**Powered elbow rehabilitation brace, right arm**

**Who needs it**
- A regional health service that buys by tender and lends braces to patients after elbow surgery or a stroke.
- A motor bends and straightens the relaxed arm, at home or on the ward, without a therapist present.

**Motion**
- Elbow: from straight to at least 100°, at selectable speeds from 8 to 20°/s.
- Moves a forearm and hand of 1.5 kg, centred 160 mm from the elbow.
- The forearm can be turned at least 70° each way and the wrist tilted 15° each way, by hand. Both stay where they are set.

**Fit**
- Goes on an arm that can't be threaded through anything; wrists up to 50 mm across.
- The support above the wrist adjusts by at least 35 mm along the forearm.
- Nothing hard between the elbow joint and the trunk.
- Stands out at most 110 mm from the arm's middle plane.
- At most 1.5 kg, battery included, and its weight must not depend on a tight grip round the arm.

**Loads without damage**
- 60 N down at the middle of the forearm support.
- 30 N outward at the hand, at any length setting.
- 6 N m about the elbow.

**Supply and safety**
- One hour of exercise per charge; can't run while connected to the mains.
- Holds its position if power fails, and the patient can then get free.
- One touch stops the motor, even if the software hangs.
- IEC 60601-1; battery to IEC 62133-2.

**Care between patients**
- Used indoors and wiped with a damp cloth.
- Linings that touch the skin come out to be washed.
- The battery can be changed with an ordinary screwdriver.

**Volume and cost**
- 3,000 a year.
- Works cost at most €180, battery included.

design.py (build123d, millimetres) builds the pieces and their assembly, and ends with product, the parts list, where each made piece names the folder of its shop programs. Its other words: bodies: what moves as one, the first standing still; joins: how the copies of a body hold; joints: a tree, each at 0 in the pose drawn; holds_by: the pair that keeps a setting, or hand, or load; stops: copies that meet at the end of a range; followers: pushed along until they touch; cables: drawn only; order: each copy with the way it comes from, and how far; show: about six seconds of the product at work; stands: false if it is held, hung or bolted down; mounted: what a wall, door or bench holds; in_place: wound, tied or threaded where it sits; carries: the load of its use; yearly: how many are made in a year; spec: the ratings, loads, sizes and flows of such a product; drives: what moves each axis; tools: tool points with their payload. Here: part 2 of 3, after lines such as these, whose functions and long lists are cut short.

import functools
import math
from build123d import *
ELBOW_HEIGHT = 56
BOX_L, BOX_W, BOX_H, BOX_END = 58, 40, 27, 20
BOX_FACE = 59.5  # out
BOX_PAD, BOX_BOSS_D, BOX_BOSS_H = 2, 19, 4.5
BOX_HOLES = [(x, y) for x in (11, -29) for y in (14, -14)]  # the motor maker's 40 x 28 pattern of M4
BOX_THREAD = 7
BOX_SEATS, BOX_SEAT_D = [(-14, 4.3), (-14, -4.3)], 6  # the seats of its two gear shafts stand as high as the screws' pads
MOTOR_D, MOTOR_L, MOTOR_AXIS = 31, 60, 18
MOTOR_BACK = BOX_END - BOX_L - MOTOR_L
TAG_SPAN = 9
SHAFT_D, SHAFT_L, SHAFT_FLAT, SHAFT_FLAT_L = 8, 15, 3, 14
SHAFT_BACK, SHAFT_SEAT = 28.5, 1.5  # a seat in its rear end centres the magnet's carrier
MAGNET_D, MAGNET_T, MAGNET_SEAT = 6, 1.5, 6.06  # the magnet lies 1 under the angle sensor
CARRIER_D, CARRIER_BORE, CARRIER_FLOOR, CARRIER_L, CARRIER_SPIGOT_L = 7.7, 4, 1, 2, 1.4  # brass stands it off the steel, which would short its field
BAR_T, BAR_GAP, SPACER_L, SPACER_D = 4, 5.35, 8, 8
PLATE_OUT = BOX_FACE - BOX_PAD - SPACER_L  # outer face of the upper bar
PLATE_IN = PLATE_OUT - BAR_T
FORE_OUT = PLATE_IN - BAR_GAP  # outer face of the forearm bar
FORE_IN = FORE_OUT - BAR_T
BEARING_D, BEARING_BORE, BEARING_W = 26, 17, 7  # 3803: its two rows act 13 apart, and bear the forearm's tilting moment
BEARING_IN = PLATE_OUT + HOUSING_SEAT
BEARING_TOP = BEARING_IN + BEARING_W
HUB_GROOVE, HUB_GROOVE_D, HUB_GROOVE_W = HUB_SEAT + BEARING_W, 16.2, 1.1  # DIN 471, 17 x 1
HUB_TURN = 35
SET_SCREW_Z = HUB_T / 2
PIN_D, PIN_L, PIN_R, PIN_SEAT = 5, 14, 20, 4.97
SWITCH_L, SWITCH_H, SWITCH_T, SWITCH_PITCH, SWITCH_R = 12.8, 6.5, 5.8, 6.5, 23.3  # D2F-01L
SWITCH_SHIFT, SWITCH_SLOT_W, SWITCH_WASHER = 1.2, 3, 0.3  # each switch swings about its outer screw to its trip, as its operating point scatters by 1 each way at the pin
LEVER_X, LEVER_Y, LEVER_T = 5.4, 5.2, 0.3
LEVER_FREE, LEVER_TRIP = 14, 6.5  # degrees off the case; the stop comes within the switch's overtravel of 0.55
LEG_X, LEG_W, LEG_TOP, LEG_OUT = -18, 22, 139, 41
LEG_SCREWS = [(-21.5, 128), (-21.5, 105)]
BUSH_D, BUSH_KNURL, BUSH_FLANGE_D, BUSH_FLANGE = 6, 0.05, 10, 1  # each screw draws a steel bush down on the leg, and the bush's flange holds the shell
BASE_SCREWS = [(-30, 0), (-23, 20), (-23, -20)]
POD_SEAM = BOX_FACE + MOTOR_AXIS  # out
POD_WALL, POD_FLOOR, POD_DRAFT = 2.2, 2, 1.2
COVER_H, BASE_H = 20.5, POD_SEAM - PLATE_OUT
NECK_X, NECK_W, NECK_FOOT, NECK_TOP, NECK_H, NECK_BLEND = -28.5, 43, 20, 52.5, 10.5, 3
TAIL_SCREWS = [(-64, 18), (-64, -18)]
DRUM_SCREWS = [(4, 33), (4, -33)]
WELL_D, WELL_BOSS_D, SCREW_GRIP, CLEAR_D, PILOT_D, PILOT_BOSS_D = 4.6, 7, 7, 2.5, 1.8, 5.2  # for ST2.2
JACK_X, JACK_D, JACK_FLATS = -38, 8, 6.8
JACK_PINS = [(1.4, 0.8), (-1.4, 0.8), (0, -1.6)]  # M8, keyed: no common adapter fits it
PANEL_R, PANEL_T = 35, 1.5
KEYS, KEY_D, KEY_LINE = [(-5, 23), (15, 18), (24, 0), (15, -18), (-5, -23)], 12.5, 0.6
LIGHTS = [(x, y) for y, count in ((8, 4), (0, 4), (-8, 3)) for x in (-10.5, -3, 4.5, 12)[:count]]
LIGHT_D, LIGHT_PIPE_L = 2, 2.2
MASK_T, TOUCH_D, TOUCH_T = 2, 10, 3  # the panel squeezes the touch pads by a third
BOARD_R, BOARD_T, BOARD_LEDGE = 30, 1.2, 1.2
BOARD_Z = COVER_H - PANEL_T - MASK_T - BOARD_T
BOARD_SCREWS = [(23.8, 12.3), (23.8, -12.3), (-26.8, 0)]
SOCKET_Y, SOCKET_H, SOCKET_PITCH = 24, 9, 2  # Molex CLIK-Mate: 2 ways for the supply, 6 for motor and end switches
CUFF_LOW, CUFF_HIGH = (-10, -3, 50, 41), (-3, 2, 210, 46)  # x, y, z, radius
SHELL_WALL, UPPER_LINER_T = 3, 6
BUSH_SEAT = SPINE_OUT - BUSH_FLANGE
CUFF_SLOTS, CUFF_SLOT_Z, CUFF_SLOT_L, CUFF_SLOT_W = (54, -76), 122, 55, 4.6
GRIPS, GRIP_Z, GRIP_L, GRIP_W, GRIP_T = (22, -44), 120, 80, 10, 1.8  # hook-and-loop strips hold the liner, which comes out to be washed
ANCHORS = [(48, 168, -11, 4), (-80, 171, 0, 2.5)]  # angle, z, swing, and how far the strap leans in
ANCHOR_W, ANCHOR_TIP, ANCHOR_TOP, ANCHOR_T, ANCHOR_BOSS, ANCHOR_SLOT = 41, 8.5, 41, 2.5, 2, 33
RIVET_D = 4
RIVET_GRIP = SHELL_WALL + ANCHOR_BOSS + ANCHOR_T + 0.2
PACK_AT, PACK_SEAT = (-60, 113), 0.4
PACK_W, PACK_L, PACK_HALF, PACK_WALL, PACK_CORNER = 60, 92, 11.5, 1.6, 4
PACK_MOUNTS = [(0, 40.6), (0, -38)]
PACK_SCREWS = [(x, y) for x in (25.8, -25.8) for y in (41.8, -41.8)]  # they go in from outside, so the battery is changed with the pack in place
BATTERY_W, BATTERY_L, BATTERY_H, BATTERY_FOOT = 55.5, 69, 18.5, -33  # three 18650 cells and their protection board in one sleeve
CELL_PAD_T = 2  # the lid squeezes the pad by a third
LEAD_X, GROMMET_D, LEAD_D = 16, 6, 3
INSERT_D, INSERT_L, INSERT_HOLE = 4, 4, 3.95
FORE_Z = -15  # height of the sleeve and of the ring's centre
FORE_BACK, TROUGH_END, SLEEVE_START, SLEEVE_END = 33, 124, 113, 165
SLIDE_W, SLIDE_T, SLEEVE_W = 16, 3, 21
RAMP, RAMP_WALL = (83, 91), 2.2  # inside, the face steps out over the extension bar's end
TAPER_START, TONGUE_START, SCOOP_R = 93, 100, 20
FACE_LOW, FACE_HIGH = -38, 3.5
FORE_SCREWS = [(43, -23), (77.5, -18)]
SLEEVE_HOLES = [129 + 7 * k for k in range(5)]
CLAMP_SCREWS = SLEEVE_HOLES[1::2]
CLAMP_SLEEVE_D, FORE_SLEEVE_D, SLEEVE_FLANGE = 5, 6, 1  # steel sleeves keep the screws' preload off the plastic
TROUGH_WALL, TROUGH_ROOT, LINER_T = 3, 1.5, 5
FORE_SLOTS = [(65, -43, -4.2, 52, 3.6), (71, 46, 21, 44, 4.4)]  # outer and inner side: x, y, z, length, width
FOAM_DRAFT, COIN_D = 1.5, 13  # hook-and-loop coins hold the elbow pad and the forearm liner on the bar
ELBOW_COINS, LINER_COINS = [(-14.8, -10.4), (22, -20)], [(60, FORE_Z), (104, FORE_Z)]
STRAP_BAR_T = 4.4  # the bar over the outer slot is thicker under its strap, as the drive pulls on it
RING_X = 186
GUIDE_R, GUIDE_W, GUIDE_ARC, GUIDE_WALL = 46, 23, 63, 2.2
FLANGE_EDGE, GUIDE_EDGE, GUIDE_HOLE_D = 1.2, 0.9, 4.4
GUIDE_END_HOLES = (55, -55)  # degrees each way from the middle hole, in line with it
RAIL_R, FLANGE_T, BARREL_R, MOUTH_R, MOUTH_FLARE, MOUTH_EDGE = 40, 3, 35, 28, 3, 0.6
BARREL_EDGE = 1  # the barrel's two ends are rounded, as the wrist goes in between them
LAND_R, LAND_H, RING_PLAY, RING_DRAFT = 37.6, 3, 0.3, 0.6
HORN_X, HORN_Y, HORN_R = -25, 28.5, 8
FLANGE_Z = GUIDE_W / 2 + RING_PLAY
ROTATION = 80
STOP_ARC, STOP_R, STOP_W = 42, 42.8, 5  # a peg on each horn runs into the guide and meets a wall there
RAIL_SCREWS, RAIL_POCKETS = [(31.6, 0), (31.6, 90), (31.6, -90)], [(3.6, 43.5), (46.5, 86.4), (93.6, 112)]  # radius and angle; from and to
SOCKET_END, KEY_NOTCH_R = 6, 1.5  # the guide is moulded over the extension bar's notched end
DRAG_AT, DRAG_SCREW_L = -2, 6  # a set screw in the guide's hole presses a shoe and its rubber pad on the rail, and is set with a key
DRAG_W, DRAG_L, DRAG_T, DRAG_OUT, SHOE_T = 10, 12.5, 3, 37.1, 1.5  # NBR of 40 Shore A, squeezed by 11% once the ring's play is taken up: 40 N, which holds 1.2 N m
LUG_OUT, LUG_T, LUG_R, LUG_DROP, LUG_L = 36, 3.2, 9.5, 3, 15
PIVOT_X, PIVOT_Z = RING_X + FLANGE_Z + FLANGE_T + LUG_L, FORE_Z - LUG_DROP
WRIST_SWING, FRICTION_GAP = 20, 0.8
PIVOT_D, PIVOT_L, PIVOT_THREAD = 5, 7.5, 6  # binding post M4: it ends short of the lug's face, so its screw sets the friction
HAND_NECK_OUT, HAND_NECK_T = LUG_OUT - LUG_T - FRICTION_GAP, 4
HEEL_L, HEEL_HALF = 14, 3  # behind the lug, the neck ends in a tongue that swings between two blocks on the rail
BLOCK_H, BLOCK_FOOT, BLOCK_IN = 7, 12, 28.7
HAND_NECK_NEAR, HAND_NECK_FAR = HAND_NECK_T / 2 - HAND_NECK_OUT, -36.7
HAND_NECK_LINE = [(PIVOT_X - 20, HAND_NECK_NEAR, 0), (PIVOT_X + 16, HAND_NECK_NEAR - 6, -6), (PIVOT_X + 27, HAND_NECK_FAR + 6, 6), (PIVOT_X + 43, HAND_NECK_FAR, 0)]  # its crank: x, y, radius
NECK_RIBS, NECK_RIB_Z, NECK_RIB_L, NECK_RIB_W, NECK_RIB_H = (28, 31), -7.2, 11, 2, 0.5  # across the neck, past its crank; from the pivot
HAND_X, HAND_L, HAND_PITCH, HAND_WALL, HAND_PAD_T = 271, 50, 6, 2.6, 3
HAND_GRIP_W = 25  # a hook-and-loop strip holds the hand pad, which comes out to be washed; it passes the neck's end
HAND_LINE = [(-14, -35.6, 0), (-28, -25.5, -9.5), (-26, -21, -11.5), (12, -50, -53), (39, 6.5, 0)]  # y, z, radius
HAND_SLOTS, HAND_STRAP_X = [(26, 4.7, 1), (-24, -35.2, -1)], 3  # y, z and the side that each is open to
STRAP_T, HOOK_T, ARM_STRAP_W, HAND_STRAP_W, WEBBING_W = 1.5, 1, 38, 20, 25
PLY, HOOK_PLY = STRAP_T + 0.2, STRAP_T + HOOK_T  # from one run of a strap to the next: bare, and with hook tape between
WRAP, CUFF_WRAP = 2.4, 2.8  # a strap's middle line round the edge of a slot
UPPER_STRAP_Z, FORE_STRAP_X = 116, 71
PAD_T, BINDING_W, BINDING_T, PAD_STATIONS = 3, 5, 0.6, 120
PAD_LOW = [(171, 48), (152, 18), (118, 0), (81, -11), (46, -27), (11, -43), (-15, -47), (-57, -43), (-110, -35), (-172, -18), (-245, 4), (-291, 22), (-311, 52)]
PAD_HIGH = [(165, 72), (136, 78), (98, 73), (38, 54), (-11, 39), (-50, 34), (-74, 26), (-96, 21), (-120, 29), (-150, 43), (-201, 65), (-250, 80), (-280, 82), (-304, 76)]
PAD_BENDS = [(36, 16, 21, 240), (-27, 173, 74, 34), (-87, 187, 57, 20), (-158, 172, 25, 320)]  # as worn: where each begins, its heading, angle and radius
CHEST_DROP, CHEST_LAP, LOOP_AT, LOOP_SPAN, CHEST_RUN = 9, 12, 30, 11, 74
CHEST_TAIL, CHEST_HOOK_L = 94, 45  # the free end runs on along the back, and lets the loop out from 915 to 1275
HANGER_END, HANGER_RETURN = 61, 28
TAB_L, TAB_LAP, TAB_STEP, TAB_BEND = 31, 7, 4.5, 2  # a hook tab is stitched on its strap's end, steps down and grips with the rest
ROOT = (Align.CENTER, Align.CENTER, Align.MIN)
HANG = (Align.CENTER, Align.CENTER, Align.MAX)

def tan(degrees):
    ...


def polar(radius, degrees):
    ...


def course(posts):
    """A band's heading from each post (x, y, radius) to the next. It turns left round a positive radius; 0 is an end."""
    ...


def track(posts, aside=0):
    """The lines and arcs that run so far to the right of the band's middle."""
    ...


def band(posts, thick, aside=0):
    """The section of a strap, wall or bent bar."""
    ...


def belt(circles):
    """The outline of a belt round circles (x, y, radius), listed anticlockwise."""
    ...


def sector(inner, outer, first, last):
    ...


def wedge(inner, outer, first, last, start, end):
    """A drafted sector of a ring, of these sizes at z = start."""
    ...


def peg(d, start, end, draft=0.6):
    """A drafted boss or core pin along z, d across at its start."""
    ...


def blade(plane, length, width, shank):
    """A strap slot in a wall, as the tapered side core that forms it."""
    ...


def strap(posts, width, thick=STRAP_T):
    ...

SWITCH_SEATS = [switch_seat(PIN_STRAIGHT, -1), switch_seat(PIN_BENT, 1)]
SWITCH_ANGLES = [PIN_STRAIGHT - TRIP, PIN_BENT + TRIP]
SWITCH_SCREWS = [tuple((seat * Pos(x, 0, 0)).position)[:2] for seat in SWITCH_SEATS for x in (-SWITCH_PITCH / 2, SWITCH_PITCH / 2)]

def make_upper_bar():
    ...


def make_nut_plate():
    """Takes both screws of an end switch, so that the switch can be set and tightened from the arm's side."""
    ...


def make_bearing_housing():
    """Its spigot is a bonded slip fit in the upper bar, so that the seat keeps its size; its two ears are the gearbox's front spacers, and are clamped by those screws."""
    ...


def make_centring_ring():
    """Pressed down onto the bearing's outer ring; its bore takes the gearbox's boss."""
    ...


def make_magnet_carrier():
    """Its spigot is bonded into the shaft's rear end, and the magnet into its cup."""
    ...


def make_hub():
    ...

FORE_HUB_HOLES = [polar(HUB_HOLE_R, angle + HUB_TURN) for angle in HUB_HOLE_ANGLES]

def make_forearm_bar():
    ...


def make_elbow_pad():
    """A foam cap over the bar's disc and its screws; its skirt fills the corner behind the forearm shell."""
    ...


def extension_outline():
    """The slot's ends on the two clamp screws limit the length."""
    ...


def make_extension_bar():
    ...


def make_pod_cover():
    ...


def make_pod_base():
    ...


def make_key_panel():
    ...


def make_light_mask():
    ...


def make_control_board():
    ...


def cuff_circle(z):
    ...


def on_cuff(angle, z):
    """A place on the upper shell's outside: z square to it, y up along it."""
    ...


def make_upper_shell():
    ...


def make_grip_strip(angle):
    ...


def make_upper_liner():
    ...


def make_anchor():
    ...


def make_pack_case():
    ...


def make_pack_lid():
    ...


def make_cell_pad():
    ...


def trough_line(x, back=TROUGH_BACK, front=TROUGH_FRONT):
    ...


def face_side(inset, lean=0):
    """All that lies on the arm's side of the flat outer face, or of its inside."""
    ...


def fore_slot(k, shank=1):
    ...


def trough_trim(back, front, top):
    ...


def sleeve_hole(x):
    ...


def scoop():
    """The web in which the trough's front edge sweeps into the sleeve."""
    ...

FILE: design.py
def make_forearm_shell():
    top, bottom = FORE_Z + SLEEVE_W / 2, FORE_Z - SLEEVE_W / 2
    with BuildPart() as shell:
        loft([Plane.YZ.offset(x) * band(trough_line(x), TROUGH_WALL) for x in (FORE_BACK - 1, TROUGH_END + 1)], ruled=True)
        add(trough_trim(FORE_BACK, TROUGH_END, 31), mode=Mode.INTERSECT)
        add(scoop())
        with BuildPart():  # the flat outer face and the back of the sleeve
            with BuildSketch(Plane.XZ.offset(FORE_IN)) as outline:
                Polygon((FORE_BACK - 0.4, FACE_LOW), (SLEEVE_START, bottom - 0.4), (SLEEVE_START + 8, bottom), (SLEEVE_END, bottom), (SLEEVE_END, top), (SLEEVE_START, top),
                        (TAPER_START, FACE_HIGH), (FORE_BACK + 0.2, FACE_HIGH), align=None)
                fillet(outline.vertices().filter_by_position(Axis.X, 0, TAPER_START + 1), 2)
            extrude(amount=12)
            add(face_side(SHELL_WALL, 0.6), mode=Mode.SUBTRACT)
        floor = track(trough_line(FORE_STRAP_X), -TROUGH_WALL / 2)[0] @ 0
        fillet(shell.edges().sort_by_distance((FORE_STRAP_X, -FORE_OUT, floor.Y))[0], TROUGH_ROOT)
        with BuildSketch(Plane.XZ.offset(FORE_OUT)):  # flat lands for the bar
            with Locations(*FORE_SCREWS):
                Circle(5)
        extrude(amount=1)
        with BuildSketch(Plane.XZ.offset(FORE_OUT + SLIDE_T + 1)):  # the sleeve
            with Locations(((TROUGH_END + 2.5 + SLEEVE_END) / 2, FORE_Z)):
                Rectangle(SLEEVE_END - TROUGH_END - 2.5, SLEEVE_W)
        extrude(amount=-1 - SLIDE_T - BAR_T, taper=1)
        with BuildSketch(Plane.XZ.offset(FORE_OUT + SLIDE_T)):
            with Locations(((TROUGH_END + 2 + SLEEVE_END) / 2, FORE_Z)):
                Rectangle(SLEEVE_END - TROUGH_END - 1, SLIDE_W + 0.3)
        extrude(amount=-SLIDE_T - BAR_T, taper=-1, mode=Mode.SUBTRACT)
        add(face_side(0), mode=Mode.INTERSECT)
        x, _, z, length, _ = FORE_SLOTS[0]
        with BuildSketch(Plane.XY.offset(z)), Locations((0, -FORE_OUT)):  # the strap's bar runs out into the ramp
            Polygon((x - length / 2 - 4, 0.5 - SHELL_WALL), (x - length / 2 + 2, -STRAP_BAR_T), (RAMP[1] - 1, -STRAP_BAR_T), (RAMP[0], 0.5 - SHELL_WALL), align=None)
        extrude(amount=FACE_HIGH - z)
        with Locations(Plane.XZ.offset(50)):
            with Locations(*FORE_SCREWS):
                Cylinder(FORE_SLEEVE_D / 2 + 0.1, 10, align=HANG, mode=Mode.SUBTRACT)
            for x in SLEEVE_HOLES:
                with Locations((x, FORE_Z)):
                    Cylinder(sleeve_hole(x) / 2, 8, align=HANG, mode=Mode.SUBTRACT)
        add([fore_slot(0), fore_slot(1)], mode=Mode.SUBTRACT)
    return shell.part


def liner_line(x):
    """The forearm liner's middle line: down the bar, along the trough's floor and up its far side."""
    line, inside = trough_line(x), (TROUGH_WALL + LINER_T) / 2
    way, (y, z, radius), wall, corner = course(line)[0], line[1], LINER_T / 2 - FORE_IN, 7
    floor_y, floor_z = y + (radius - inside - corner) * math.sin(way), z - (radius - inside - corner) * math.cos(way)
    far = track(line, -inside)[-1] @ 1
    return [(wall, 12, 0), (wall + corner, floor_z + (wall + corner - floor_y) * math.tan(way), corner), (y, z, radius - inside), (far.X, far.Y, 0)]


def coin_channels():
    """The coins' pockets in the forearm liner's back, open downward to leave the mould."""
    with BuildPart() as channels:
        for x, z in LINER_COINS:
            top, half = z + COIN_D / 2 + 0.5, COIN_D / 2 + 0.5
            with BuildSketch(Plane.XZ.offset(FORE_IN - GRIP_T)):
                Polygon((x - half - 1, top - 38), (x + half + 1, top - 38), (x + half, top), (x - half, top), align=None)
            extrude(amount=2 * GRIP_T)
    return channels.part


def make_forearm_liner():
    with BuildPart() as liner:
        loft([Plane.YZ.offset(x) * band(liner_line(x), LINER_T) for x in (FORE_BACK - 2, TROUGH_END + 1)], ruled=True)
        add(trough_trim(FORE_BACK - 1, TROUGH_END, 15), mode=Mode.INTERSECT)
        with BuildSketch(Plane.XZ.offset(FORE_IN)) as tongue:  # it runs on behind the sleeve
            Polygon((TONGUE_START, FORE_Z - 8), (SLEEVE_END + 2, FORE_Z - 8), (SLEEVE_END + 2, -3), (TONGUE_START, 8), align=None)
            fillet(tongue.vertices().group_by(Axis.X)[-1], 6)
        extrude(amount=-LINER_T)
        with BuildSketch(Plane.XZ.offset(FORE_IN + 1)) as top:
            Polygon((20, -8), (FORE_BACK - 1, -8), (FORE_BACK + 1, 8), (TONGUE_START, 8), (SLEEVE_END, -3), (SLEEVE_END, 20), (20, 20), align=None)
            fillet(top.vertices().sort_by_distance((FORE_BACK + 1, 8))[0], 8)
        extrude(amount=-LINER_T - 2, mode=Mode.SUBTRACT)
        add(coin_channels(), mode=Mode.SUBTRACT)
    return liner.part


# Wrist ring. Its pieces have z along the forearm and x pointing out.

def mouth(rear, front):
    """The rail's U-shaped opening between two ends, each a height and how much wider it is there."""
    faces = [Pos(0, 0, z) * belt([(0, 0, MOUTH_R + grow), (-60, 0, MOUTH_R + grow + 60 * tan(MOUTH_FLARE))]) for z, grow in (rear, front)]
    return Solid.make_loft([face.outer_wire() for face in faces], ruled=True)


def rail_flange():
    """A flange with its two horns and the land that runs in the guide, its inner face at z = 0."""
    with BuildPart() as flange:
        extrude(belt([(0, 0, RAIL_R), (HORN_X, HORN_Y, HORN_R), (HORN_X, -HORN_Y, HORN_R)]), amount=FLANGE_T)
        fillet(flange.edges().group_by(Axis.Z)[-1], FLANGE_EDGE)
        with BuildSketch(Plane.XZ):
            Polygon((LAND_R, 0), (LAND_R + 0.05, -LAND_H), (RAIL_R - 0.05, -LAND_H), (RAIL_R, 0), align=None)
        revolve(axis=Axis.Z)
    return flange.part


def mouth_edges(flange, z):
    """The edges of the opening in a flange's outer face, which the wrist meets."""
    return flange.edges().filter_by_position(Axis.Z, z - 0.01, z + 0.01).filter_by(lambda edge: abs((edge @ 0.5).Y) < MOUTH_R + 1.5 and (edge @ 0.5).X < MOUTH_R + 1)


def stop_block(way):
    """One of the two blocks at the lug's root; the flank of the hand shell's tongue lands flat on it."""
    tip, root = (Vector(x, y).rotate(Axis.Z, -WRIST_SWING) for x, y in ((-HEEL_L, HEEL_HALF), (0, LUG_R)))
    levels = []
    for rise, outer in ((-0.5, BLOCK_FOOT), (BLOCK_H, LUG_R)):
        inner, lean = tip.Y + (rise - LUG_L - tip.X) * (root.Y - tip.Y) / (root.X - tip.X), rise * tan(1)
        corners = [(x, LUG_DROP + way * y, FLANGE_Z + FLANGE_T + rise) for x, y in ((BLOCK_IN + lean, inner), (LUG_OUT - 0.5 - lean, inner), (LUG_OUT - 0.5 - lean, outer), (BLOCK_IN + lean, outer))]
        levels.append(Wire.make_polygon(corners))
    return Solid.make_loft(levels, ruled=True)


def make_rail():
    stop, length = STOP_ARC + ROTATION, 2 * FLANGE_Z
    front = FLANGE_Z + FLANGE_T
    with BuildPart() as rail:
        add(Pos(0, 0, FLANGE_Z) * rail_flange())
        add(peg(2 * BARREL_R, FLANGE_Z, -FLANGE_Z, RING_DRAFT))
        for first in (stop, -stop - STOP_W):
            add(wedge(RAIL_R - 1, STOP_R, first, first + STOP_W, FLANGE_Z, FLANGE_Z - LAND_H + 0.2))
        add(mouth((-FLANGE_Z, (length + FLANGE_T) * tan(RING_DRAFT)), (front, 0)), mode=Mode.SUBTRACT)
        chamfer(mouth_edges(rail, front), MOUTH_EDGE)
        fillet(rail.edges().filter_by(lambda edge: abs(edge.center().Z) < 1), BARREL_EDGE)
        with BuildPart(mode=Mode.SUBTRACT):  # the barrel is cored out
            for first, last in RAIL_POCKETS:
                add([wedge(MOUTH_R, BARREL_R - 1.8, *arc, -FLANGE_Z, FLANGE_Z) for arc in ((first, last), (-last, -first))])
            add(mouth((-FLANGE_Z, 1.8), (FLANGE_Z, 2.1)), mode=Mode.SUBTRACT)
        with Locations(*[polar(*spot) for spot in RAIL_SCREWS]):
            add(peg(PILOT_D, -FLANGE_Z, 6), mode=Mode.SUBTRACT)
        with BuildPart():  # the lug for the hand shell
            with BuildSketch(Plane.YZ.offset(LUG_OUT + 1)):
                add(belt([(LUG_DROP, front + LUG_L, LUG_R), (LUG_DROP, front - LUG_L, LUG_R + 0.5)]))
            extrude(amount=-LUG_T - 2)
            with BuildSketch(Plane.XZ):
                lean = LUG_L * tan(RING_DRAFT)
                Polygon((LUG_OUT - LUG_T - lean, front), (LUG_OUT + 1, front), (LUG_OUT + lean, front + 2), (LUG_OUT - lean, front + 2 * LUG_L), (LUG_OUT - LUG_T + lean, front + 2 * LUG_L), align=None)
            extrude(amount=20, both=True, mode=Mode.INTERSECT)
            with Locations(Plane.YZ * Pos(LUG_DROP, front + LUG_L)):
                Cylinder(PIVOT_D / 2 + 0.1, 100, mode=Mode.SUBTRACT)
        add([stop_block(1), stop_block(-1)])
    return rail.part


def make_rail_cheek():
    with BuildPart() as cheek:
        add(rail_flange())
        add(mouth((-LAND_H, 0.32), (FLANGE_T, 0.25)), mode=Mode.SUBTRACT)
        chamfer(mouth_edges(cheek, FLANGE_T), MOUTH_EDGE)
        for first, last in ((5.5, 43.2), (-43.2, -5.5)):  # spigots that centre it on the barrel
            add(wedge(MOUTH_R + 1.9, BARREL_R - 1.9, first, last, 0, -1.2))
        with Locations(Plane.XY.offset(FLANGE_T)), Locations(*[polar(*spot) for spot in RAIL_SCREWS]):
            CounterBoreHole(CLEAR_D / 2, WELL_D / 2, 1.2)
    return cheek.part


def guide_channel(way):
    """The channel for one of the rail's lands."""
    return wedge(LAND_R - RING_PLAY, RAIL_R + RING_PLAY + 0.1, -GUIDE_ARC - 1, GUIDE_ARC + 1, way * GUIDE_W / 2, way * (GUIDE_W / 2 - LAND_H - 0.2))


BAR_IN_GUIDE = Location(Plane((FORE_OUT, 0, 0), x_dir=(0, 0, 1), z_dir=(1, 0, 0)))


def drag_window():
    """The room for drag pad and shoe, from the rail out to the extension bar; the core that forms it carries the bar in the mould."""
    half = DRAG_W / 2 + 0.2
    with BuildPart() as window:
        with BuildSketch(Plane.YZ.offset(FORE_OUT)):
            rear, front = -GUIDE_W / 2, DRAG_AT + DRAG_L / 2 + 0.2
            wide = half + (front - rear) * tan(RING_DRAFT)
            Polygon((-wide, rear), (wide, rear), (half, front), (-half, front), align=None)
        extrude(amount=DRAG_OUT - DRAG_T - FORE_OUT)
    return window.part

def guide_moulding():
    half, inner, band_r = GUIDE_W / 2, BARREL_R + RING_PLAY - GUIDE_W * tan(RING_DRAFT), LAND_R - RING_PLAY
    groove = LAND_H + 0.2
    with BuildPart() as guide:
        add(wedge(inner, GUIDE_R, -GUIDE_ARC, GUIDE_ARC, -half, half))
        fillet(guide.edges().sort_by(SortBy.LENGTH)[-2:], GUIDE_EDGE)
        add([guide_channel(1), guide_channel(-1)], mode=Mode.SUBTRACT)
        add(wedge(RAIL_R - 1, RAIL_R + 1.6, -11.5, 11.5, -half, groove - half), mode=Mode.SUBTRACT)
        for first, last in ((STOP_ARC, GUIDE_ARC + 1), (4 - STOP_ARC, STOP_ARC - 4), (-GUIDE_ARC - 1, -STOP_ARC)):
            add(wedge(RAIL_R, GUIDE_R - GUIDE_WALL - 0.2, first, last, half, half - groove), mode=Mode.SUBTRACT)
        for first, last in ((14.2, 36.5), (38.5, GUIDE_ARC - 3), (-36.5, -14.2), (3 - GUIDE_ARC, -38.5)):
            add(wedge(band_r, GUIDE_R - GUIDE_WALL, first, last, -half, SOCKET_END), mode=Mode.SUBTRACT)
        add(BAR_IN_GUIDE * extrude(extension_outline(), amount=SLIDE_T, dir=(0, 0, 1), mode=Mode.PRIVATE), mode=Mode.SUBTRACT)
        add(drag_window(), mode=Mode.SUBTRACT)
        with Locations(Plane.YZ.offset(FORE_OUT + SLIDE_T)), Locations((0, DRAG_AT)):  # for the drag screw; its pin holds the bar on the core
            Cylinder(GUIDE_HOLE_D / 2, GUIDE_R - FORE_OUT, align=ROOT, mode=Mode.SUBTRACT)
    return guide.part


def guide_end_hole(angle):
    """Where the drill enters the guide's wall; z points inward."""
    return Rot(0, 0, angle) * Location(Plane((GUIDE_R, 0, DRAG_AT), z_dir=(-1, 0, 0)))


def make_guide():
    with BuildPart() as guide:
        add(guide_moulding())
        with Locations(*map(guide_end_hole, GUIDE_END_HOLES)):
            Cylinder(GUIDE_HOLE_D / 2, 2 * GUIDE_WALL, align=ROOT, mode=Mode.SUBTRACT)
    return guide.part


def drag_outline():
    with BuildSketch() as flat:
        RectangleRounded(DRAG_W, DRAG_L, 1)
    return flat.face()


def make_drag_pad():
    with BuildPart() as pad:
        extrude(drag_outline(), amount=DRAG_T)
    return pad.part


def make_drag_shoe():
    with BuildPart() as shoe:
        extrude(drag_outline(), amount=SHOE_T)
    return shoe.part


# Hand shell

HAND_PLANE = Plane(Pos(HAND_X, 0, -20) * Rot(0, -HAND_PITCH, 0) * Pos(0, 0, 20) * Location(Plane.YZ))  # its section: x across the hand, y up, z forward


def hand_slot(y, z, way, shank=1):
    return blade(Plane(HAND_PLANE.from_local_coords((y, z, HAND_STRAP_X)), x_dir=(1, 0, 0), z_dir=(0, 0, way)), HAND_STRAP_W + 5, 3.9, shank)


def make_hand_shell():
    half = HAND_L / 2
    with BuildPart() as shell:
        extrude(HAND_PLANE * band(HAND_LINE, HAND_WALL), amount=half + 2, both=True)
        with BuildSketch(HAND_PLANE * Location(Plane.XZ)) as plan:
            Polygon((-40, 8 - half), (10, 0.5 - half), (38, -half), (38, half - 1), (-40, half - 4), align=None)
            for corner, radius in (((38, -half), 14), ((38, half), 4), ((10, -half), 40)):
                fillet(plan.vertices().sort_by_distance(corner)[0], radius)
        extrude(amount=60, both=True, mode=Mode.INTERSECT)
        with BuildPart():
            with BuildSketch(Plane.XZ.offset(HAND_NECK_OUT - HAND_NECK_T)) as neck:
                with Locations((PIVOT_X, PIVOT_Z)):
                    Polygon((-HEEL_L, HEEL_HALF), (-HEEL_L, -HEEL_HALF), (0, -LUG_R), (13, -14.5), (42, -13), (42, 1), (16, -1.5), (7, 8), (0, LUG_R), align=None)
                fillet(neck.vertices().filter_by_position(Axis.X, PIVOT_X - 1, PIVOT_X + 20), 7)
            extrude(amount=12, taper=RING_DRAFT)
            extrude(band(HAND_NECK_LINE, HAND_NECK_T), amount=50, both=True, mode=Mode.INTERSECT)
        with BuildSketch(Plane.XZ.offset(HAND_NECK_T / 2 - HAND_NECK_FAR)), Locations(*[(PIVOT_X + x, PIVOT_Z + NECK_RIB_Z) for x in NECK_RIBS]):
            SlotOverall(NECK_RIB_L, NECK_RIB_W, rotation=90)
        extrude(amount=NECK_RIB_H, taper=45)
        with Locations(Plane.XZ * Pos(PIVOT_X, PIVOT_Z)):
            Cylinder((PIVOT_D - 0.05) / 2, 80, mode=Mode.SUBTRACT)
        add([hand_slot(*slot) for slot in HAND_SLOTS], mode=Mode.SUBTRACT)
    return shell.part


def hand_pad_line(inside=HAND_WALL / 2 + GRIP_T + HAND_PAD_T / 2):
    middle = track(HAND_LINE, inside)
    first, last = middle[2] @ 0, middle[-1] @ 0.25
    return [(first.X, first.Y, 0), *[(y, z, radius + inside) for y, z, radius in HAND_LINE[2:4]], (last.X, last.Y, 0)]


HAND_GRIP_LINE = hand_pad_line((HAND_WALL + GRIP_T) / 2)


# Straps: each is a middle line and a width. One end is a sewn loop; the other goes through its slot and closes on the outside with hook tape.

def sewn(posts, length):
    """A strap that turns round its last post, with so long an end sewn back against its own run."""
    run = track(posts)[-1]
    way = -(run % 1)
    end = run @ 1 + way * length - Vector(-way.Y, way.X) * math.copysign(PLY, posts[-1][2])
    return [*posts, (end.X, end.Y, 0)]


def laid_back(posts, angle, length=4):
    """A free end that lies outside the strap's run round these posts; its tip runs so far on from this angle on the first."""
    posts = [(x, y, -radius - math.copysign(HOOK_PLY, radius)) for x, y, radius in posts]
    x, y, radius = posts[0]
    tip = Vector(x, y) + Vector(polar(abs(radius), angle)) + Vector(polar(math.copysign(length, radius), angle - 90))
    return [(tip.X, tip.Y, 0), *posts]


def hook_line(post, angle, length, straight=1):
    """So long a hook tape, sewn under a free end; it lies on the strap's run round the post, and goes straight on from this angle."""
    x, y, radius = post[0], post[1], post[2] + HOOK_PLY / 2
    last = angle - math.degrees((length - straight - 1) / radius)
    tip, root = (Vector(x, y) + Vector(polar(radius, at)) + Vector(polar(way, at + 90)) for at, way in ((angle, straight), (last, -1)))
    return [(tip.X, tip.Y, 0), (x, y, -radius), (root.X, root.Y, 0)]


def draped(point):
    """The place that a point of the flat shoulder pad takes on the wearer."""
    place = Location()
    for start, way, angle, radius in PAD_BENDS:
        line = Location((start, 0), way)
        run = min(max((line.inverse() * Pos(point)).position.X, 0), math.radians(angle) * radius)
        place *= line * Pos(0, 0, -radius) * Rot(0, math.degrees(run / radius), 0) * Pos(-run, 0, radius) * line.inverse()
    return place * Pos(point)


def upper_strap_line():
    radius = cuff_circle(UPPER_STRAP_Z)[3] - SHELL_WALL / 2
    return sewn([*laid_back(UPPER_ARM[::-1], UPPER_TIP), (*polar(radius + 0.4, CUFF_SLOTS[0] - 84), -CUFF_WRAP), *UPPER_ARM, (*polar(radius, CUFF_SLOTS[1] - 95.5), CUFF_WRAP)], 24)


UPPER_ARM, FOREARM, PALM = [(13, 16, 34), (-7, 18, 34)], (20, -14, 53), (22, -14, 21)
UPPER_TIP, FORE_TIP, HAND_TIP = 165, 121, -25  # where each free end lies, in degrees round the limb
FORE_STRAP_LINE = [*laid_back([FOREARM], FORE_TIP, 32), (42.3, 31, -7.5), (46.8, 24.5, -2.7), (36, 29.2, 8.3), FOREARM, (-37.4, 3, 8.2), (-43.2, -0.9, WRAP), (-41.4, -0.9, WRAP),
                   (-35, 6, -4), (-22, 20.4, 0)]
HAND_STRAP_LINE = [*laid_back([PALM], HAND_TIP), (-20.6, -35.3, -WRAP), PALM, (37, 3.9, 5), (29.4, 5.3, WRAP), (36.5, 0, -3.6), (41, -14, 0)]
HANGER_MID = ANCHOR_BOSS + ANCHOR_T / 2
ANCHOR_BAR = ANCHOR_SLOT + 3.4
HANGER_FACE = PLY - CUFF_WRAP  # where the folded end lies
HANGER_LINE = [(HANGER_END, -CUFF_WRAP, 0), (0, 0, -CUFF_WRAP), (4, CUFF_WRAP - 10, -10), (18, HANGER_FACE + 10, 10), (HANGER_RETURN, HANGER_FACE, 0)]
WORN = Pos(0, 0, ELBOW_HEIGHT)
ANCHOR_SEATS = [WORN * on_cuff(angle, z) * Rot(0, 0, swing) for angle, z, swing, _ in ANCHORS]
HANGERS = [seat * Pos(0, ANCHOR_BAR, HANGER_MID) * Rot(-lean, 0, 0) for seat, (*_, lean) in zip(ANCHOR_SEATS, ANCHORS)]
PAD = HANGERS[0] * Pos(0, HANGER_END, -CUFF_WRAP - (STRAP_T + PAD_T) / 2)
CHEST_TIP, BACK_TIP = ((PAD * draped((Vector(PAD_LOW[end]) + Vector(PAD_HIGH[end])) / 2)).position for end in (0, -1))
CHEST_HALF = (CHEST_TIP - BACK_TIP).length / 2 + PAD_T / 2 + STRAP_T / 2
ACROSS = (BACK_TIP - CHEST_TIP).normalized()
CHEST_PLANE = Plane((CHEST_TIP + BACK_TIP) / 2, x_dir=ACROSS.cross(Vector(0, 0, 1)), z_dir=(0, 0, 1))
CHEST = Location(CHEST_PLANE) * Rot(0, CHEST_DROP, 0)  # x toward the other armpit, y toward the back
CHEST_TAB_LINE = sewn([(-CHEST_LAP, -CHEST_HALF, 0), (LOOP_AT, WRAP - CHEST_HALF, WRAP)], 22)
RIBS = (CHEST_RUN, 0, CHEST_HALF)
CHEST_STRAP_LINE = [*laid_back([RIBS], 90, CHEST_TAIL), (LOOP_AT + LOOP_SPAN, WRAP - CHEST_HALF, -WRAP), RIBS, (-2 * CHEST_LAP, CHEST_HALF, 0)]
CHEST_HOOK_LINE = [(CHEST_RUN - CHEST_TAIL + 3 + run, CHEST_HALF + HOOK_PLY / 2, 0) for run in (0, CHEST_HOOK_L)]
STRAPS = {"upper_strap": (upper_strap_line(), ARM_STRAP_W, STRAP_T), "forearm_strap": (FORE_STRAP_LINE, ARM_STRAP_W, STRAP_T), "hand_strap": (HAND_STRAP_LINE, HAND_STRAP_W, STRAP_T),
          "suspension_strap": (HANGER_LINE, WEBBING_W, STRAP_T), "chest_tab": (CHEST_TAB_LINE, WEBBING_W, STRAP_T), "chest_strap": (CHEST_STRAP_LINE, WEBBING_W, STRAP_T),
          "hand_pad": (hand_pad_line(), HAND_L - 6, HAND_PAD_T),
          "upper_hook_tape": (hook_line(UPPER_ARM[1], UPPER_TIP, 45), ARM_STRAP_W, HOOK_T), "forearm_hook_tape": (hook_line(FOREARM, FORE_TIP, 45, 29), ARM_STRAP_W, HOOK_T),
          "hand_hook_tape": (hook_line(PALM, HAND_TIP, 25), HAND_STRAP_W, HOOK_T), "chest_hook_tape": (CHEST_HOOK_LINE, WEBBING_W, HOOK_T)}


def make_upper_strap():
    return strap(*STRAPS["upper_strap"])


def make_forearm_strap():
    return strap(*STRAPS["forearm_strap"])


def make_hand_strap():
    return strap(*STRAPS["hand_strap"])


def make_suspension_strap():
    return strap(*STRAPS["suspension_strap"])


def make_chest_tab():
    return strap(*STRAPS["chest_tab"])


def make_chest_strap():
    return strap(*STRAPS["chest_strap"])


def make_hand_pad():
    return strap(*STRAPS["hand_pad"])


def make_hand_grip_strip():
    return strap(HAND_GRIP_LINE, HAND_GRIP_W, GRIP_T)


def make_upper_hook_tape():
    return strap(*STRAPS["upper_hook_tape"])


def make_forearm_hook_tape():
    return strap(*STRAPS["forearm_hook_tape"])


def make_hand_hook_tape():
    return strap(*STRAPS["hand_hook_tape"])


def make_chest_hook_tape():
    return strap(*STRAPS["chest_hook_tape"])


def tab_line(drop):
    """A hook tab's middle line, from its strap's face down to the loop face that it grips."""
    high, low = HOOK_T / 2, HOOK_T / 2 - drop
    return [(0, high, 0), (TAB_LAP, high - TAB_BEND, -TAB_BEND), (TAB_LAP + TAB_STEP, low + TAB_BEND, TAB_BEND), (TAB_L + 1, low, 0)]


def tab_outline(pointed, length=TAB_L):
    half = WEBBING_W / 2
    with BuildSketch() as flat:
        if pointed:
            Polygon((0, -half), (length - 9, -half), (length + 1, 0), (length - 9, half), (0, half), align=None)
            fillet(flat.vertices().filter_by_position(Axis.X, 1, 2 * length), 5)
        else:
            Rectangle(length - half, WEBBING_W, align=(Align.MIN, Align.CENTER))
            with Locations((length - half, 0)):
                Circle(half)
    return flat.face()


def hook_tab(pointed, drop):
    with BuildPart() as tab:
        extrude(tab_outline(pointed), amount=5, both=True)
        extrude(Plane.XZ * band(tab_line(drop), HOOK_T), amount=WEBBING_W, both=True, mode=Mode.INTERSECT)
    return tab.part


def make_round_hook_tab():
    return hook_tab(False, STRAP_T)


def make_pointed_hook_tab():
    return hook_tab(True, PLY)


def pad_edge(points):
    return Edge.make_spline([Vector(point) for point in points])


def make_shoulder_pad():
    low, high, sections = pad_edge(PAD_LOW), pad_edge(PAD_HIGH), []
    for part in (k / PAD_STATIONS for k in range(PAD_STATIONS + 1)):
        places = [draped(low @ part + (high @ part - low @ part) * k / 6) for k in range(7)]
        outer, inner = (Edge.make_spline([(place * Pos(0, 0, way * PAD_T / 2)).position for place in places], parameters=list(range(7))) for way in (1, -1))
        sections.append(Wire([outer, Edge.make_line(outer @ 1, inner @ 1), inner, Edge.make_line(inner @ 0, outer @ 0)]))
    with BuildPart() as pad:
        add(Solid.make_loft(sections))
    return pad.part


def make_binding(points, way):
    """A tape folded round one edge of the shoulder pad, which lies to that edge's left (way 1) or right (-1)."""
    edge, half = pad_edge(points), PAD_T / 2
    with BuildSketch(Plane.YZ) as fold:
        with BuildLine():
            side = [(way * BINDING_W, half), (way * (BINDING_W - 1.5), half + BINDING_T), (0, half + BINDING_T)]
            Spline(*side, (-2 * way * BINDING_T, 0), *[(across, -up) for across, up in side[::-1]])
            Polyline(side[0], (0, half), (0, -half), (way * BINDING_W, -half))
        make_face()
    parts = [k / PAD_STATIONS for k in range(PAD_STATIONS + 1)]
    places = [draped(edge @ part) * Location(Plane((0, 0, 0), x_dir=edge % part, z_dir=(0, 0, 1))) for part in parts]
    with BuildPart() as tape:
        add(Solid.make_loft([place * fold.sketch.face().outer_wire() for place in places]))
    return tape.part


# Bought parts

def make_gearbox():
    middle = BOX_END - BOX_L / 2
    with BuildPart() as box:
        with BuildSketch(), Locations((middle, 0)):
            RectangleRounded(BOX_L, BOX_W, 3)
        extrude(amount=BOX_H)
        with BuildSketch(Plane.XY.offset(2)), Locations((middle, 0)):  # the joint under its lid
            RectangleRounded(BOX_L, BOX_W, 3)
            RectangleRounded(BOX_L - 0.8, BOX_W - 0.8, 2.6, mode=Mode.SUBTRACT)
        extrude(amount=0.4, mode=Mode.SUBTRACT)
        with Locations((0, 0, -BOX_BOSS_H)):
            Cylinder(BOX_BOSS_D / 2, BOX_H + 2 * BOX_BOSS_H, align=ROOT)
        with Locations(Plane.XY.offset(-BOX_PAD)), Locations(*BOX_HOLES):
            Cylinder(4, BOX_PAD, align=ROOT)
            Cylinder(2, BOX_THREAD, align=ROOT, mode=Mode.SUBTRACT)
        with Locations(*BOX_SEATS):
            Cylinder(BOX_SEAT_D / 2, BOX_PAD, align=HANG)
        Hole(SHAFT_D / 2 + 0.03)
    return box.part


def make_motor():
    with BuildPart() as motor:
        with Locations(Plane.YZ.offset(MOTOR_BACK)):
            Cylinder(MOTOR_D / 2, MOTOR_L, align=ROOT)
            fillet(motor.edges().group_by(Axis.X)[0], 1.5)
            Cylinder(7.5, 2, align=HANG)
        with Locations((MOTOR_BACK - 1, TAG_SPAN), (MOTOR_BACK - 1, -TAG_SPAN)):
            Box(2, 0.5, 2.8)
    return motor.part


def make_output_shaft():
    tip = -BOX_BOSS_H - SHAFT_L
    with BuildPart() as shaft:
        with Locations((0, 0, tip)):
            Cylinder(SHAFT_D / 2, SHAFT_BACK - tip, align=ROOT)
            chamfer(shaft.edges().group_by(Axis.Z)[0], 0.4)
            with Locations((SHAFT_FLAT + SHAFT_D / 2, 0)):
                Box(SHAFT_D, SHAFT_D, SHAFT_FLAT_L, align=ROOT, mode=Mode.SUBTRACT)
        with Locations((0, 0, SHAFT_BACK)):
            Cylinder(MAGNET_SEAT / 2, SHAFT_SEAT, align=HANG, mode=Mode.SUBTRACT)
    return shaft.part


def tube(outside, bore, length, align=ROOT):
    with BuildPart() as ring:
        Cylinder(outside / 2, length, align=align)
        if bore:
            Hole(bore / 2)
    return ring.part


def make_bearing_outer():
    with BuildPart() as ring:
        add(tube(BEARING_D, 20, BEARING_W))
        chamfer(ring.edges().filter_by(GeomType.CIRCLE).group_by(SortBy.RADIUS)[-1], 0.3)
    return ring.part


def make_bearing_inner():
    with BuildPart() as ring:
        add(tube(19.9, BEARING_BORE, BEARING_W))
        chamfer(ring.edges().filter_by(GeomType.CIRCLE).group_by(SortBy.RADIUS)[0], 0.3)
    return ring.part


def make_circlip():
    inner = HUB_GROOVE_D / 2
    with BuildPart() as ring:
        with BuildSketch():
            with Locations((0, 0.44)):
                Circle(inner + 1.86)
            add(sector(inner, inner + 3.8, -123, -57))
            Circle(inner, mode=Mode.SUBTRACT)
            Rectangle(3.3, 15, align=(Align.CENTER, Align.MAX), mode=Mode.SUBTRACT)
            with Locations((-3.5, -9.4), (3.5, -9.4)):
                Circle(0.85, mode=Mode.SUBTRACT)
        extrude(amount=1)
    return ring.part


def make_stop_pin():
    with BuildPart() as pin:
        Cylinder(PIN_D / 2, PIN_L, align=ROOT)
        chamfer(pin.edges().filter_by(GeomType.CIRCLE), 0.5)
    return pin.part


def make_end_switch():
    with BuildPart() as case:
        with Locations((0, SWITCH_H / 2 - 1.5, 0)):
            Box(SWITCH_L, SWITCH_H, SWITCH_T, align=ROOT)
        chamfer(case.edges().filter_by(Axis.Z), 0.4)
        with Locations((-SWITCH_PITCH / 2, 0), (SWITCH_PITCH / 2, 0)):
            Hole(1.05)
        with Locations((LEVER_X, LEVER_Y, SWITCH_T / 2)):
            Cylinder(0.5, 3.7, mode=Mode.SUBTRACT)
        with Locations(*[(x, -3.25, SWITCH_T / 2) for x in (-5.08, 0, 5.08)]):
            Box(0.5, 3.5, 1.2)
    return case.part


def make_switch_lever():
    with BuildPart() as lever:
        with Locations(Location((LEVER_X, LEVER_Y, SWITCH_T / 2), (0, 0, -LEVER_FREE))):
            Cylinder(0.45, 3.6)
            Box(SWITCH_L, LEVER_T, 3.6, align=(Align.MAX, Align.CENTER, Align.CENTER))
    return lever.part


def turned(*section):
    with BuildPart() as part:
        with BuildSketch(Plane.XZ):
            Polygon(*section, align=None)
        revolve(axis=Axis.Z)
    return part.part


def top_hat(outside, bore, length, flange, thick):
    """A flanged sleeve or insert, with the flange's seat at z = 0."""
    return turned((bore / 2, -length), (outside / 2, -length), (outside / 2, 0), (flange / 2, 0), (flange / 2, thick), (bore / 2, thick))


def make_socket():
    """M8 socket with three pins and a key, whose groove sits in the pod's seam and has two flats."""
    waist, back = JACK_D / 2, -POD_WALL - 0.2
    with BuildPart() as socket:
        add(turned((2.8, 1), (5.3, 1), (5.3, 0), (waist, 0), (waist, back), (5.3, back), (5.3, back - 1.5), (waist, back - 1.5), (waist, -10), (0, -10), (0, -8.6), (2.8, -8.6)))
        with GridLocations(JACK_FLATS + 2, 0, 2, 1):
            Box(2, JACK_D, -back, align=HANG, mode=Mode.SUBTRACT)
        with Locations(*[(x, y, -8.6) for x, y in JACK_PINS]):
            Cylinder(0.5, 7, align=ROOT)
        with Locations((0, 2.6, -8.6)):  # the key
            Box(0.8, 0.6, 7, align=ROOT)
        with Locations((-2.5, 0, -10), (2.5, 0, -10)):
            Box(0.4, 2, 2.5, align=HANG)
    return socket.part


def make_plug():
    ribs = [point for k in range(5) for point in ((3, 18 + 2.8 * k), (3, 19 + 2.8 * k), (4.3 - 0.2 * k, 19 + 2.8 * k), (4.3 - 0.2 * k, 20.8 + 2.8 * k))]
    with BuildPart() as plug:
        add(turned((0, -9), (2.75, -9), (2.75, 0), (5, 0), (5, 4), (4.5, 18), *ribs, (0, 32)))
        with Locations(*[(x, y, -9) for x, y in JACK_PINS]):
            Cylinder(0.55, 8.5, align=ROOT, mode=Mode.SUBTRACT)
        with Locations((0, 2.7, -9)):  # its keyway
            Box(1, 1, 9, align=ROOT, mode=Mode.SUBTRACT)
    return plug.part


def make_board_socket(ways):
    with BuildPart() as socket:
        Box(SOCKET_PITCH * ways + 4, 6.8, SOCKET_H, align=HANG)
        with Locations((0, 0, -1.5)):
            Box(SOCKET_PITCH * ways + 1.1, 4.1, SOCKET_H, align=HANG, mode=Mode.SUBTRACT)
        with Locations((0, 2, -1.5)):
            Box(2.6, 1.6, SOCKET_H, align=HANG, mode=Mode.SUBTRACT)
    return socket.part


def make_lead_plug(ways):
    with BuildPart() as plug:
        Box(SOCKET_PITCH * ways + 1, 4, SOCKET_H, align=HANG)
        with Locations((0, 2, 0)):  # its latch and key
            Box(2.5, 1.5, SOCKET_H, align=HANG)
    return plug.part


def make_grommet():
    waist, back = GROMMET_D / 2, -PACK_WALL - 0.15
    return turned((LEAD_D / 2, 1.5), (3.2, 1.5), (4.2, 0), (waist, 0), (waist, back), (4.2, back), (4.2, back - 1.5), (LEAD_D / 2, back - 1.5))


def make_battery():
    with BuildPart() as battery:
        with BuildSketch():
            SlotOverall(BATTERY_W, BATTERY_H)
        extrude(amount=BATTERY_L)
        fillet(battery.edges().filter_by(Plane.XY), 0.8)
    return battery.part


def make_strap_loop():
    with BuildPart() as loop:
        with BuildSketch():
            RectangleRounded(LOOP_SPAN + 3, WEBBING_W + 8, 3)
            RectangleRounded(LOOP_SPAN - 3, WEBBING_W + 2, 0.8, mode=Mode.SUBTRACT)
        extrude(amount=1.5, both=True)
        fillet(loop.edges().filter_by(lambda e: abs(abs(e.center().Z) - 1.5) < 0.01), 1.2)
    return loop.part


def screw(d, length, head, top, socket=0, cross=0, slot=0, point=0):
    """A screw from the outline of its head, with a hexagon socket, a slot or a cross recess."""
    tip = point or 0.12 * d
    with BuildPart() as part:
        with BuildSketch(Plane.XZ):
            Polygon((0, -length), (d / 2 - min(tip, 0.4 * d), -length), (d / 2, tip - length), *head, (0, top), align=None)
        revolve(axis=Axis.Z)
        with BuildSketch(Plane.XY.offset(top)):
            if socket:
                RegularPolygon(socket / 2, 6, major_radius=False)
            elif slot:
                Rectangle(3 * d, slot)
            else:
                Rectangle(cross, 0.22 * cross)
                Rectangle(0.22 * cross, cross)
        extrude(amount=-0.4 * d, mode=Mode.SUBTRACT)
    return part.part


def countersunk_screw(d, length):
    rim = 1.12 * d
    return screw(d, length, [(d / 2, d / 2 - rim), (rim, 0)], 0, socket=2)


def pan_screw(d, length, across, high, point=0):
    rim = across / 2
    return screw(d, length, [(d / 2, 0), (rim, 0), (rim, 0.45 * high), (0.85 * rim, 0.8 * high), (0.58 * rim, high)], high, cross=0.5 * across, point=point)


def button_screw(length):
    return screw(4, length, [(2, 0), (3.8, 0), (3.8, 0.33), (3.45, 0.9), (2.6, 1.7), (1.55, 2.2)], 2.2, socket=2.5)


def set_screw(length):
    return screw(3, length, [(1.5, 0)], 0, socket=1.5)


def make_rivet():
    with BuildPart() as rivet:
        with BuildSketch(Plane.XZ):
            with BuildLine():
                for z, way in ((0, 1), (-RIVET_GRIP, -1)):
                    ThreePointArc((3.5, z), (2.1, z + 1.75 * way), (0, z + 2.4 * way))
                Polyline((3.5, 0), (RIVET_D / 2, 0), (RIVET_D / 2, -RIVET_GRIP), (3.5, -RIVET_GRIP))
                Line((0, 2.4), (0, -RIVET_GRIP - 2.4))
            make_face()
        revolve(axis=Axis.Z)
    return rivet.part


# Places
SIDE = WORN * Location(Plane.XZ)
SEAM = SIDE * Pos(0, 0, POD_SEAM)
HUB = SIDE * Rot(0, 0, HUB_TURN)
CUFF_AXIS = Vector(CUFF_HIGH[:3]) - Vector(CUFF_LOW[:3])
CUFF = WORN * Location(Plane(cuff_circle(UPPER_STRAP_Z)[:3], x_dir=Vector(0, 1, 0).cross(CUFF_AXIS), z_dir=CUFF_AXIS))
PACK = WORN * on_cuff(*PACK_AT) * Pos(0, 0, PACK_SEAT)
PACK_END = PACK * Pos(0, -PACK_L / 2, PACK_HALF) * Rot(90, 0, 0)
BATTERY = PACK * Pos(0, BATTERY_FOOT, PACK_WALL + BATTERY_H / 2) * Rot(-90, 0, 0)
RING = WORN * Location(Plane((RING_X, 0, FORE_Z), x_dir=(0, -1, 0), z_dir=(1, 0, 0)))
DRAG = RING * Location(Plane.YZ.offset(DRAG_OUT)) * Pos(0, DRAG_AT)
PIVOT = SIDE * Pos(PIVOT_X, PIVOT_Z)
HAND = WORN * Location(HAND_PLANE)
JACK = SEAM * Pos(JACK_X, NECK_TOP, 0) * Rot(-90, 0, 0)
SWITCHES = [SIDE * Pos(0, 0, PLATE_OUT) * seat for seat in SWITCH_SEATS]
SUPPLY, DRIVE = (SEAM * Rot(0, 0, turn) * Pos(0, SOCKET_Y, BOARD_Z) for turn in (0, 180))
FORE_STRAP, HAND_STRAP = WORN * Location(Plane.YZ.offset(FORE_STRAP_X)), HAND * Pos(0, 0, HAND_STRAP_X)
FLIP, ALONG = Rot(180, 0, 0), Rot(0, 0, 90)

if __name__ == "__main__":
    socket_screw, long_tapping, short_tapping = countersunk_screw(3, 8), pan_screw(2.2, 13, 4.2, 1.8, 1.76), pan_screw(2.2, 6.5, 4.2, 1.8, 1.76)
    gearbox_screw, forearm_screw, base_screw = button_screw(18), button_screw(8), pan_screw(3, 6, 5.6, 2.4)
    switch_screw, switch_washer, clamp_screw = pan_screw(2, 12, 4, 1.6), tube(5, 2.2, SWITCH_WASHER), pan_screw(3, 10, 5.6, 2.4)
    spacer, touch_pad, insert = tube(SPACER_D, 4.3, SPACER_L), tube(TOUCH_D, 0, TOUCH_T), tube(INSERT_D, 3, INSERT_L, HANG)
    end_switch, lever, nut_plate = make_end_switch(), make_switch_lever(), make_nut_plate()
    anchor, rivet, hanger = make_anchor(), make_rivet(), make_suspension_strap()
    round_tab, pointed_tab = make_round_hook_tab(), make_pointed_hook_tab()
    light_pipe, clamp_sleeve = tube(LIGHT_D - 0.05, 0, LIGHT_PIPE_L, HANG), tube(CLAMP_SLEEVE_D, 3.2, SHELL_WALL)
    forearm_sleeve = top_hat(FORE_SLEEVE_D, 4.2, SHELL_WALL, 8, SLEEVE_FLANGE)
    leg_bush, coin = top_hat(BUSH_D + BUSH_KNURL, 3, BUSH_SEAT - LEG_OUT, BUSH_FLANGE_D, BUSH_FLANGE), tube(COIN_D, 0, GRIP_T, HANG)
    assembly = Compound(children=[
        SIDE * Pos(0, 0, PLATE_IN) * make_upper_bar(),  # Upper bar-1
        SIDE * Pos(0, 0, PLATE_OUT) * make_bearing_housing(),  # Bearing housing-1
        SIDE * Pos(0, 0, BEARING_IN) * make_bearing_outer(),  # Bearing outer ring-1
        SIDE * Pos(0, 0, BEARING_IN) * make_bearing_inner(),  # Bearing inner ring-1
        HUB * Pos(0, 0, FORE_OUT) * make_hub(),  # Hub-1
        HUB * Pos(0, 0, BEARING_TOP) * Rot(0, 0, 90) * make_circlip(),  # Circlip-1
        HUB * Pos(-PIN_R, 0, FORE_OUT + 0.1) * make_stop_pin(),  # Stop pin-1
        HUB * Pos(SHAFT_FLAT + 8, 0, FORE_OUT + SET_SCREW_Z) * Rot(0, 90, 0) * set_screw(8),  # Set screw-1
        SIDE * Pos(0, 0, BEARING_TOP) * make_centring_ring(),  # Centring ring-1
        *[place * end_switch for place in SWITCHES],  # End switch
        *[place * lever for place in SWITCHES],  # Switch lever
        *[SIDE * Pos(*tuple(seat.position)[:2], PLATE_OUT + SWITCH_T) * Rot(0, 0, angle) * nut_plate for seat, angle in zip(SWITCH_SEATS, SWITCH_ANGLES)],  # Nut plate

        *[SIDE * Pos(x, y, PLATE_IN) * FLIP * switch_washer for x, y in SWITCH_SCREWS],  # Switch washer
        *[SIDE * Pos(x, y, PLATE_IN - SWITCH_WASHER) * FLIP * switch_screw for x, y in SWITCH_SCREWS],  # Switch screw
        SEAM * make_pod_base(),  # Pod base-1
        *[SIDE * Pos(x, y, PLATE_OUT + POD_FLOOR) * base_screw for x, y in BASE_SCREWS],  # Base screw
        *[SIDE * Pos(x, y, PLATE_OUT) * spacer for x, y in BOX_HOLES[2:]],  # Spacer
        SIDE * Pos(0, 0, BOX_FACE) * make_gearbox(),  # Gearbox-1
        SEAM * make_motor(),  # Motor-1
        HUB * Pos(0, 0, BOX_FACE) * make_output_shaft(),  # Output shaft-1
        SIDE * Pos(0, 0, BOX_FACE + SHAFT_BACK) * make_magnet_carrier(),  # Magnet carrier-1
        SIDE * Pos(0, 0, BOX_FACE + SHAFT_BACK + CARRIER_FLOOR) * tube(MAGNET_D, 0, MAGNET_T),  # Encoder magnet-1
        *[SIDE * Pos(x, y, PLATE_IN) * FLIP * gearbox_screw for x, y in BOX_HOLES],  # Gearbox screw
        JACK * make_socket(),  # Power socket-1
        SEAM * make_pod_cover(),  # Pod cover-1
        *[SEAM * Pos(x, y, SCREW_GRIP) * long_tapping for x, y in TAIL_SCREWS],  # Case screw
        *[SEAM * Pos(x, y, -SCREW_GRIP) * FLIP * long_tapping for x, y in DRUM_SCREWS],  # Case screw
        SEAM * Pos(0, 0, BOARD_Z) * make_control_board(),  # Control board-1
        SUPPLY * make_board_socket(2),  # Supply socket-1
        DRIVE * make_board_socket(6),  # Drive socket-1
        SUPPLY * Pos(0, 0, -1.5) * make_lead_plug(2),  # Supply plug-1
        DRIVE * Pos(0, 0, -1.5) * make_lead_plug(6),  # Drive plug-1
        *[SEAM * Pos(x, y, BOARD_Z + BOARD_T) * short_tapping for x, y in BOARD_SCREWS],  # Short screw
        SEAM * Pos(0, 0, BOARD_Z + BOARD_T) * make_light_mask(),  # Light mask-1
        *[SEAM * Pos(x, y, BOARD_Z + BOARD_T) * touch_pad for x, y in KEYS],  # Touch pad
        SEAM * Pos(0, 0, COVER_H - PANEL_T) * make_key_panel(),  # Key panel-1
        *[SEAM * Pos(x, y, COVER_H) * light_pipe for x, y in LIGHTS],  # Light pipe
        JACK * Pos(0, 0, 1) * make_plug(),  # Power plug-1
        WORN * make_upper_shell(),  # Upper shell-1
        *[SIDE * Pos(x, y, BUSH_SEAT) * leg_bush for x, y in LEG_SCREWS],  # Leg bush
        *[SIDE * Pos(x, y, LEG_OUT - BAR_T + 0.04) * FLIP * socket_screw for x, y in LEG_SCREWS],  # Shell screw
        WORN * make_upper_liner(),  # Upper liner-1
        WORN * make_grip_strip(GRIPS[0]),  # Front grip strip-1
        WORN * make_grip_strip(GRIPS[1]),  # Rear grip strip-1
        CUFF * make_upper_strap(),  # Upper strap-1
        CUFF * make_upper_hook_tape(),  # Upper hook tape-1
        *[place * anchor for place in ANCHOR_SEATS],  # Anchor
        *[place * Pos(0, 0, ANCHOR_BOSS + ANCHOR_T) * rivet for place in ANCHOR_SEATS],  # Rivet
        PACK * Pos(0, 0, PACK_HALF) * make_pack_case(),  # Pack case-1
        PACK * Pos(0, 0, PACK_HALF) * Rot(0, 180, 0) * make_pack_lid(),  # Pack lid-1
        *[PACK * Pos(x, y) * FLIP * insert for x, y in PACK_MOUNTS],  # Insert
        *[PACK * Pos(x, y, 0.04 - PACK_SEAT - SHELL_WALL) * FLIP * socket_screw for x, y in PACK_MOUNTS],  # Shell screw
        *[PACK * Pos(x, y, PACK_HALF + SCREW_GRIP) * long_tapping for x, y in PACK_SCREWS],  # Case screw
        BATTERY * make_battery(),  # Battery-1
        PACK * Pos(0, BATTERY_FOOT + BATTERY_L / 2, 2 * PACK_HALF - PACK_WALL - CELL_PAD_T) * make_cell_pad(),  # Cell pad-1
        PACK_END * Pos(LEAD_X, 0, 0) * make_grommet(),  # Lead grommet-1
        SIDE * Pos(0, 0, FORE_IN) * make_forearm_bar(),  # Forearm bar-1
        *[SIDE * Pos(x, y, FORE_IN) * FLIP * socket_screw for x, y in FORE_HUB_HOLES],  # Hub screw
        WORN * make_forearm_shell(),  # Forearm shell-1
        *[SIDE * Pos(x, y, FORE_OUT + SHELL_WALL) * forearm_sleeve for x, y in FORE_SCREWS],  # Forearm sleeve
        *[SIDE * Pos(x, FORE_Z, FORE_OUT + SLIDE_T) * clamp_sleeve for x in CLAMP_SCREWS],  # Clamp sleeve
        *[SIDE * Pos(x, y, FORE_OUT + SHELL_WALL + SLEEVE_FLANGE) * forearm_screw for x, y in FORE_SCREWS],  # Forearm screw
        *[SIDE * Pos(x, FORE_Z, FORE_OUT + SLIDE_T + SHELL_WALL) * clamp_screw for x in CLAMP_SCREWS],  # Clamp screw
        SIDE * Pos(0, 0, FORE_IN) * make_elbow_pad(),  # Elbow pad-1
        WORN * make_forearm_liner(),  # Forearm liner-1
        *[SIDE * Pos(x, y, FORE_IN) * coin for x, y in ELBOW_COINS + LINER_COINS],  # Grip coin
        FORE_STRAP * make_forearm_strap(),  # Forearm strap-1
        FORE_STRAP * make_forearm_hook_tape(),  # Forearm hook tape-1
        SIDE * Pos(RING_X, FORE_Z, FORE_OUT) * make_extension_bar(),  # Extension bar-1
        RING * make_guide(),  # Rotation guide-1
        DRAG * Pos(0, 0, -DRAG_T) * make_drag_pad(),  # Drag pad-1
        DRAG * make_drag_shoe(),  # Drag shoe-1
        DRAG * Pos(0, 0, SHOE_T + DRAG_SCREW_L) * set_screw(DRAG_SCREW_L),  # Drag screw-1
        RING * make_rail(),  # Rotating rail-1
        RING * Pos(0, 0, -FLANGE_Z) * FLIP * make_rail_cheek(),  # Rail cheek-1
        *[RING * Pos(*polar(*spot), 1.2 - FLANGE_Z - FLANGE_T) * FLIP * short_tapping for spot in RAIL_SCREWS],  # Short screw
        WORN * make_hand_shell(),  # Hand shell-1
        PIVOT * Pos(0, 0, HAND_NECK_OUT - HAND_NECK_T) * FLIP * top_hat(PIVOT_D, 4, PIVOT_L, 9, 1),  # Pivot post-1
        PIVOT * Pos(0, 0, HAND_NECK_OUT - 0.1) * tube(12, PIVOT_D + 0.2, 1),  # Friction washer-1
        PIVOT * Pos(0, 0, LUG_OUT + 0.02) * tube(9, 4.3, 0.5),  # Wave washer-1
        PIVOT * Pos(0, 0, LUG_OUT + 0.52) * pan_screw(4, PIVOT_THREAD, 8, 2),  # Pivot screw-1
        HAND * make_hand_pad(),  # Hand pad-1
        HAND * make_hand_grip_strip(),  # Hand grip strip-1
        HAND_STRAP * make_hand_strap(),  # Hand strap-1
        HAND_STRAP * make_hand_hook_tape(),  # Hand hook tape-1
        PAD * make_shoulder_pad(),  # Shoulder pad-1
        PAD * make_binding(PAD_LOW, -1),  # Lower binding-1
        PAD * make_binding(PAD_HIGH, 1),  # Upper binding-1
        *[place * Location(Plane.YZ) * hanger for place in HANGERS],  # Suspension strap
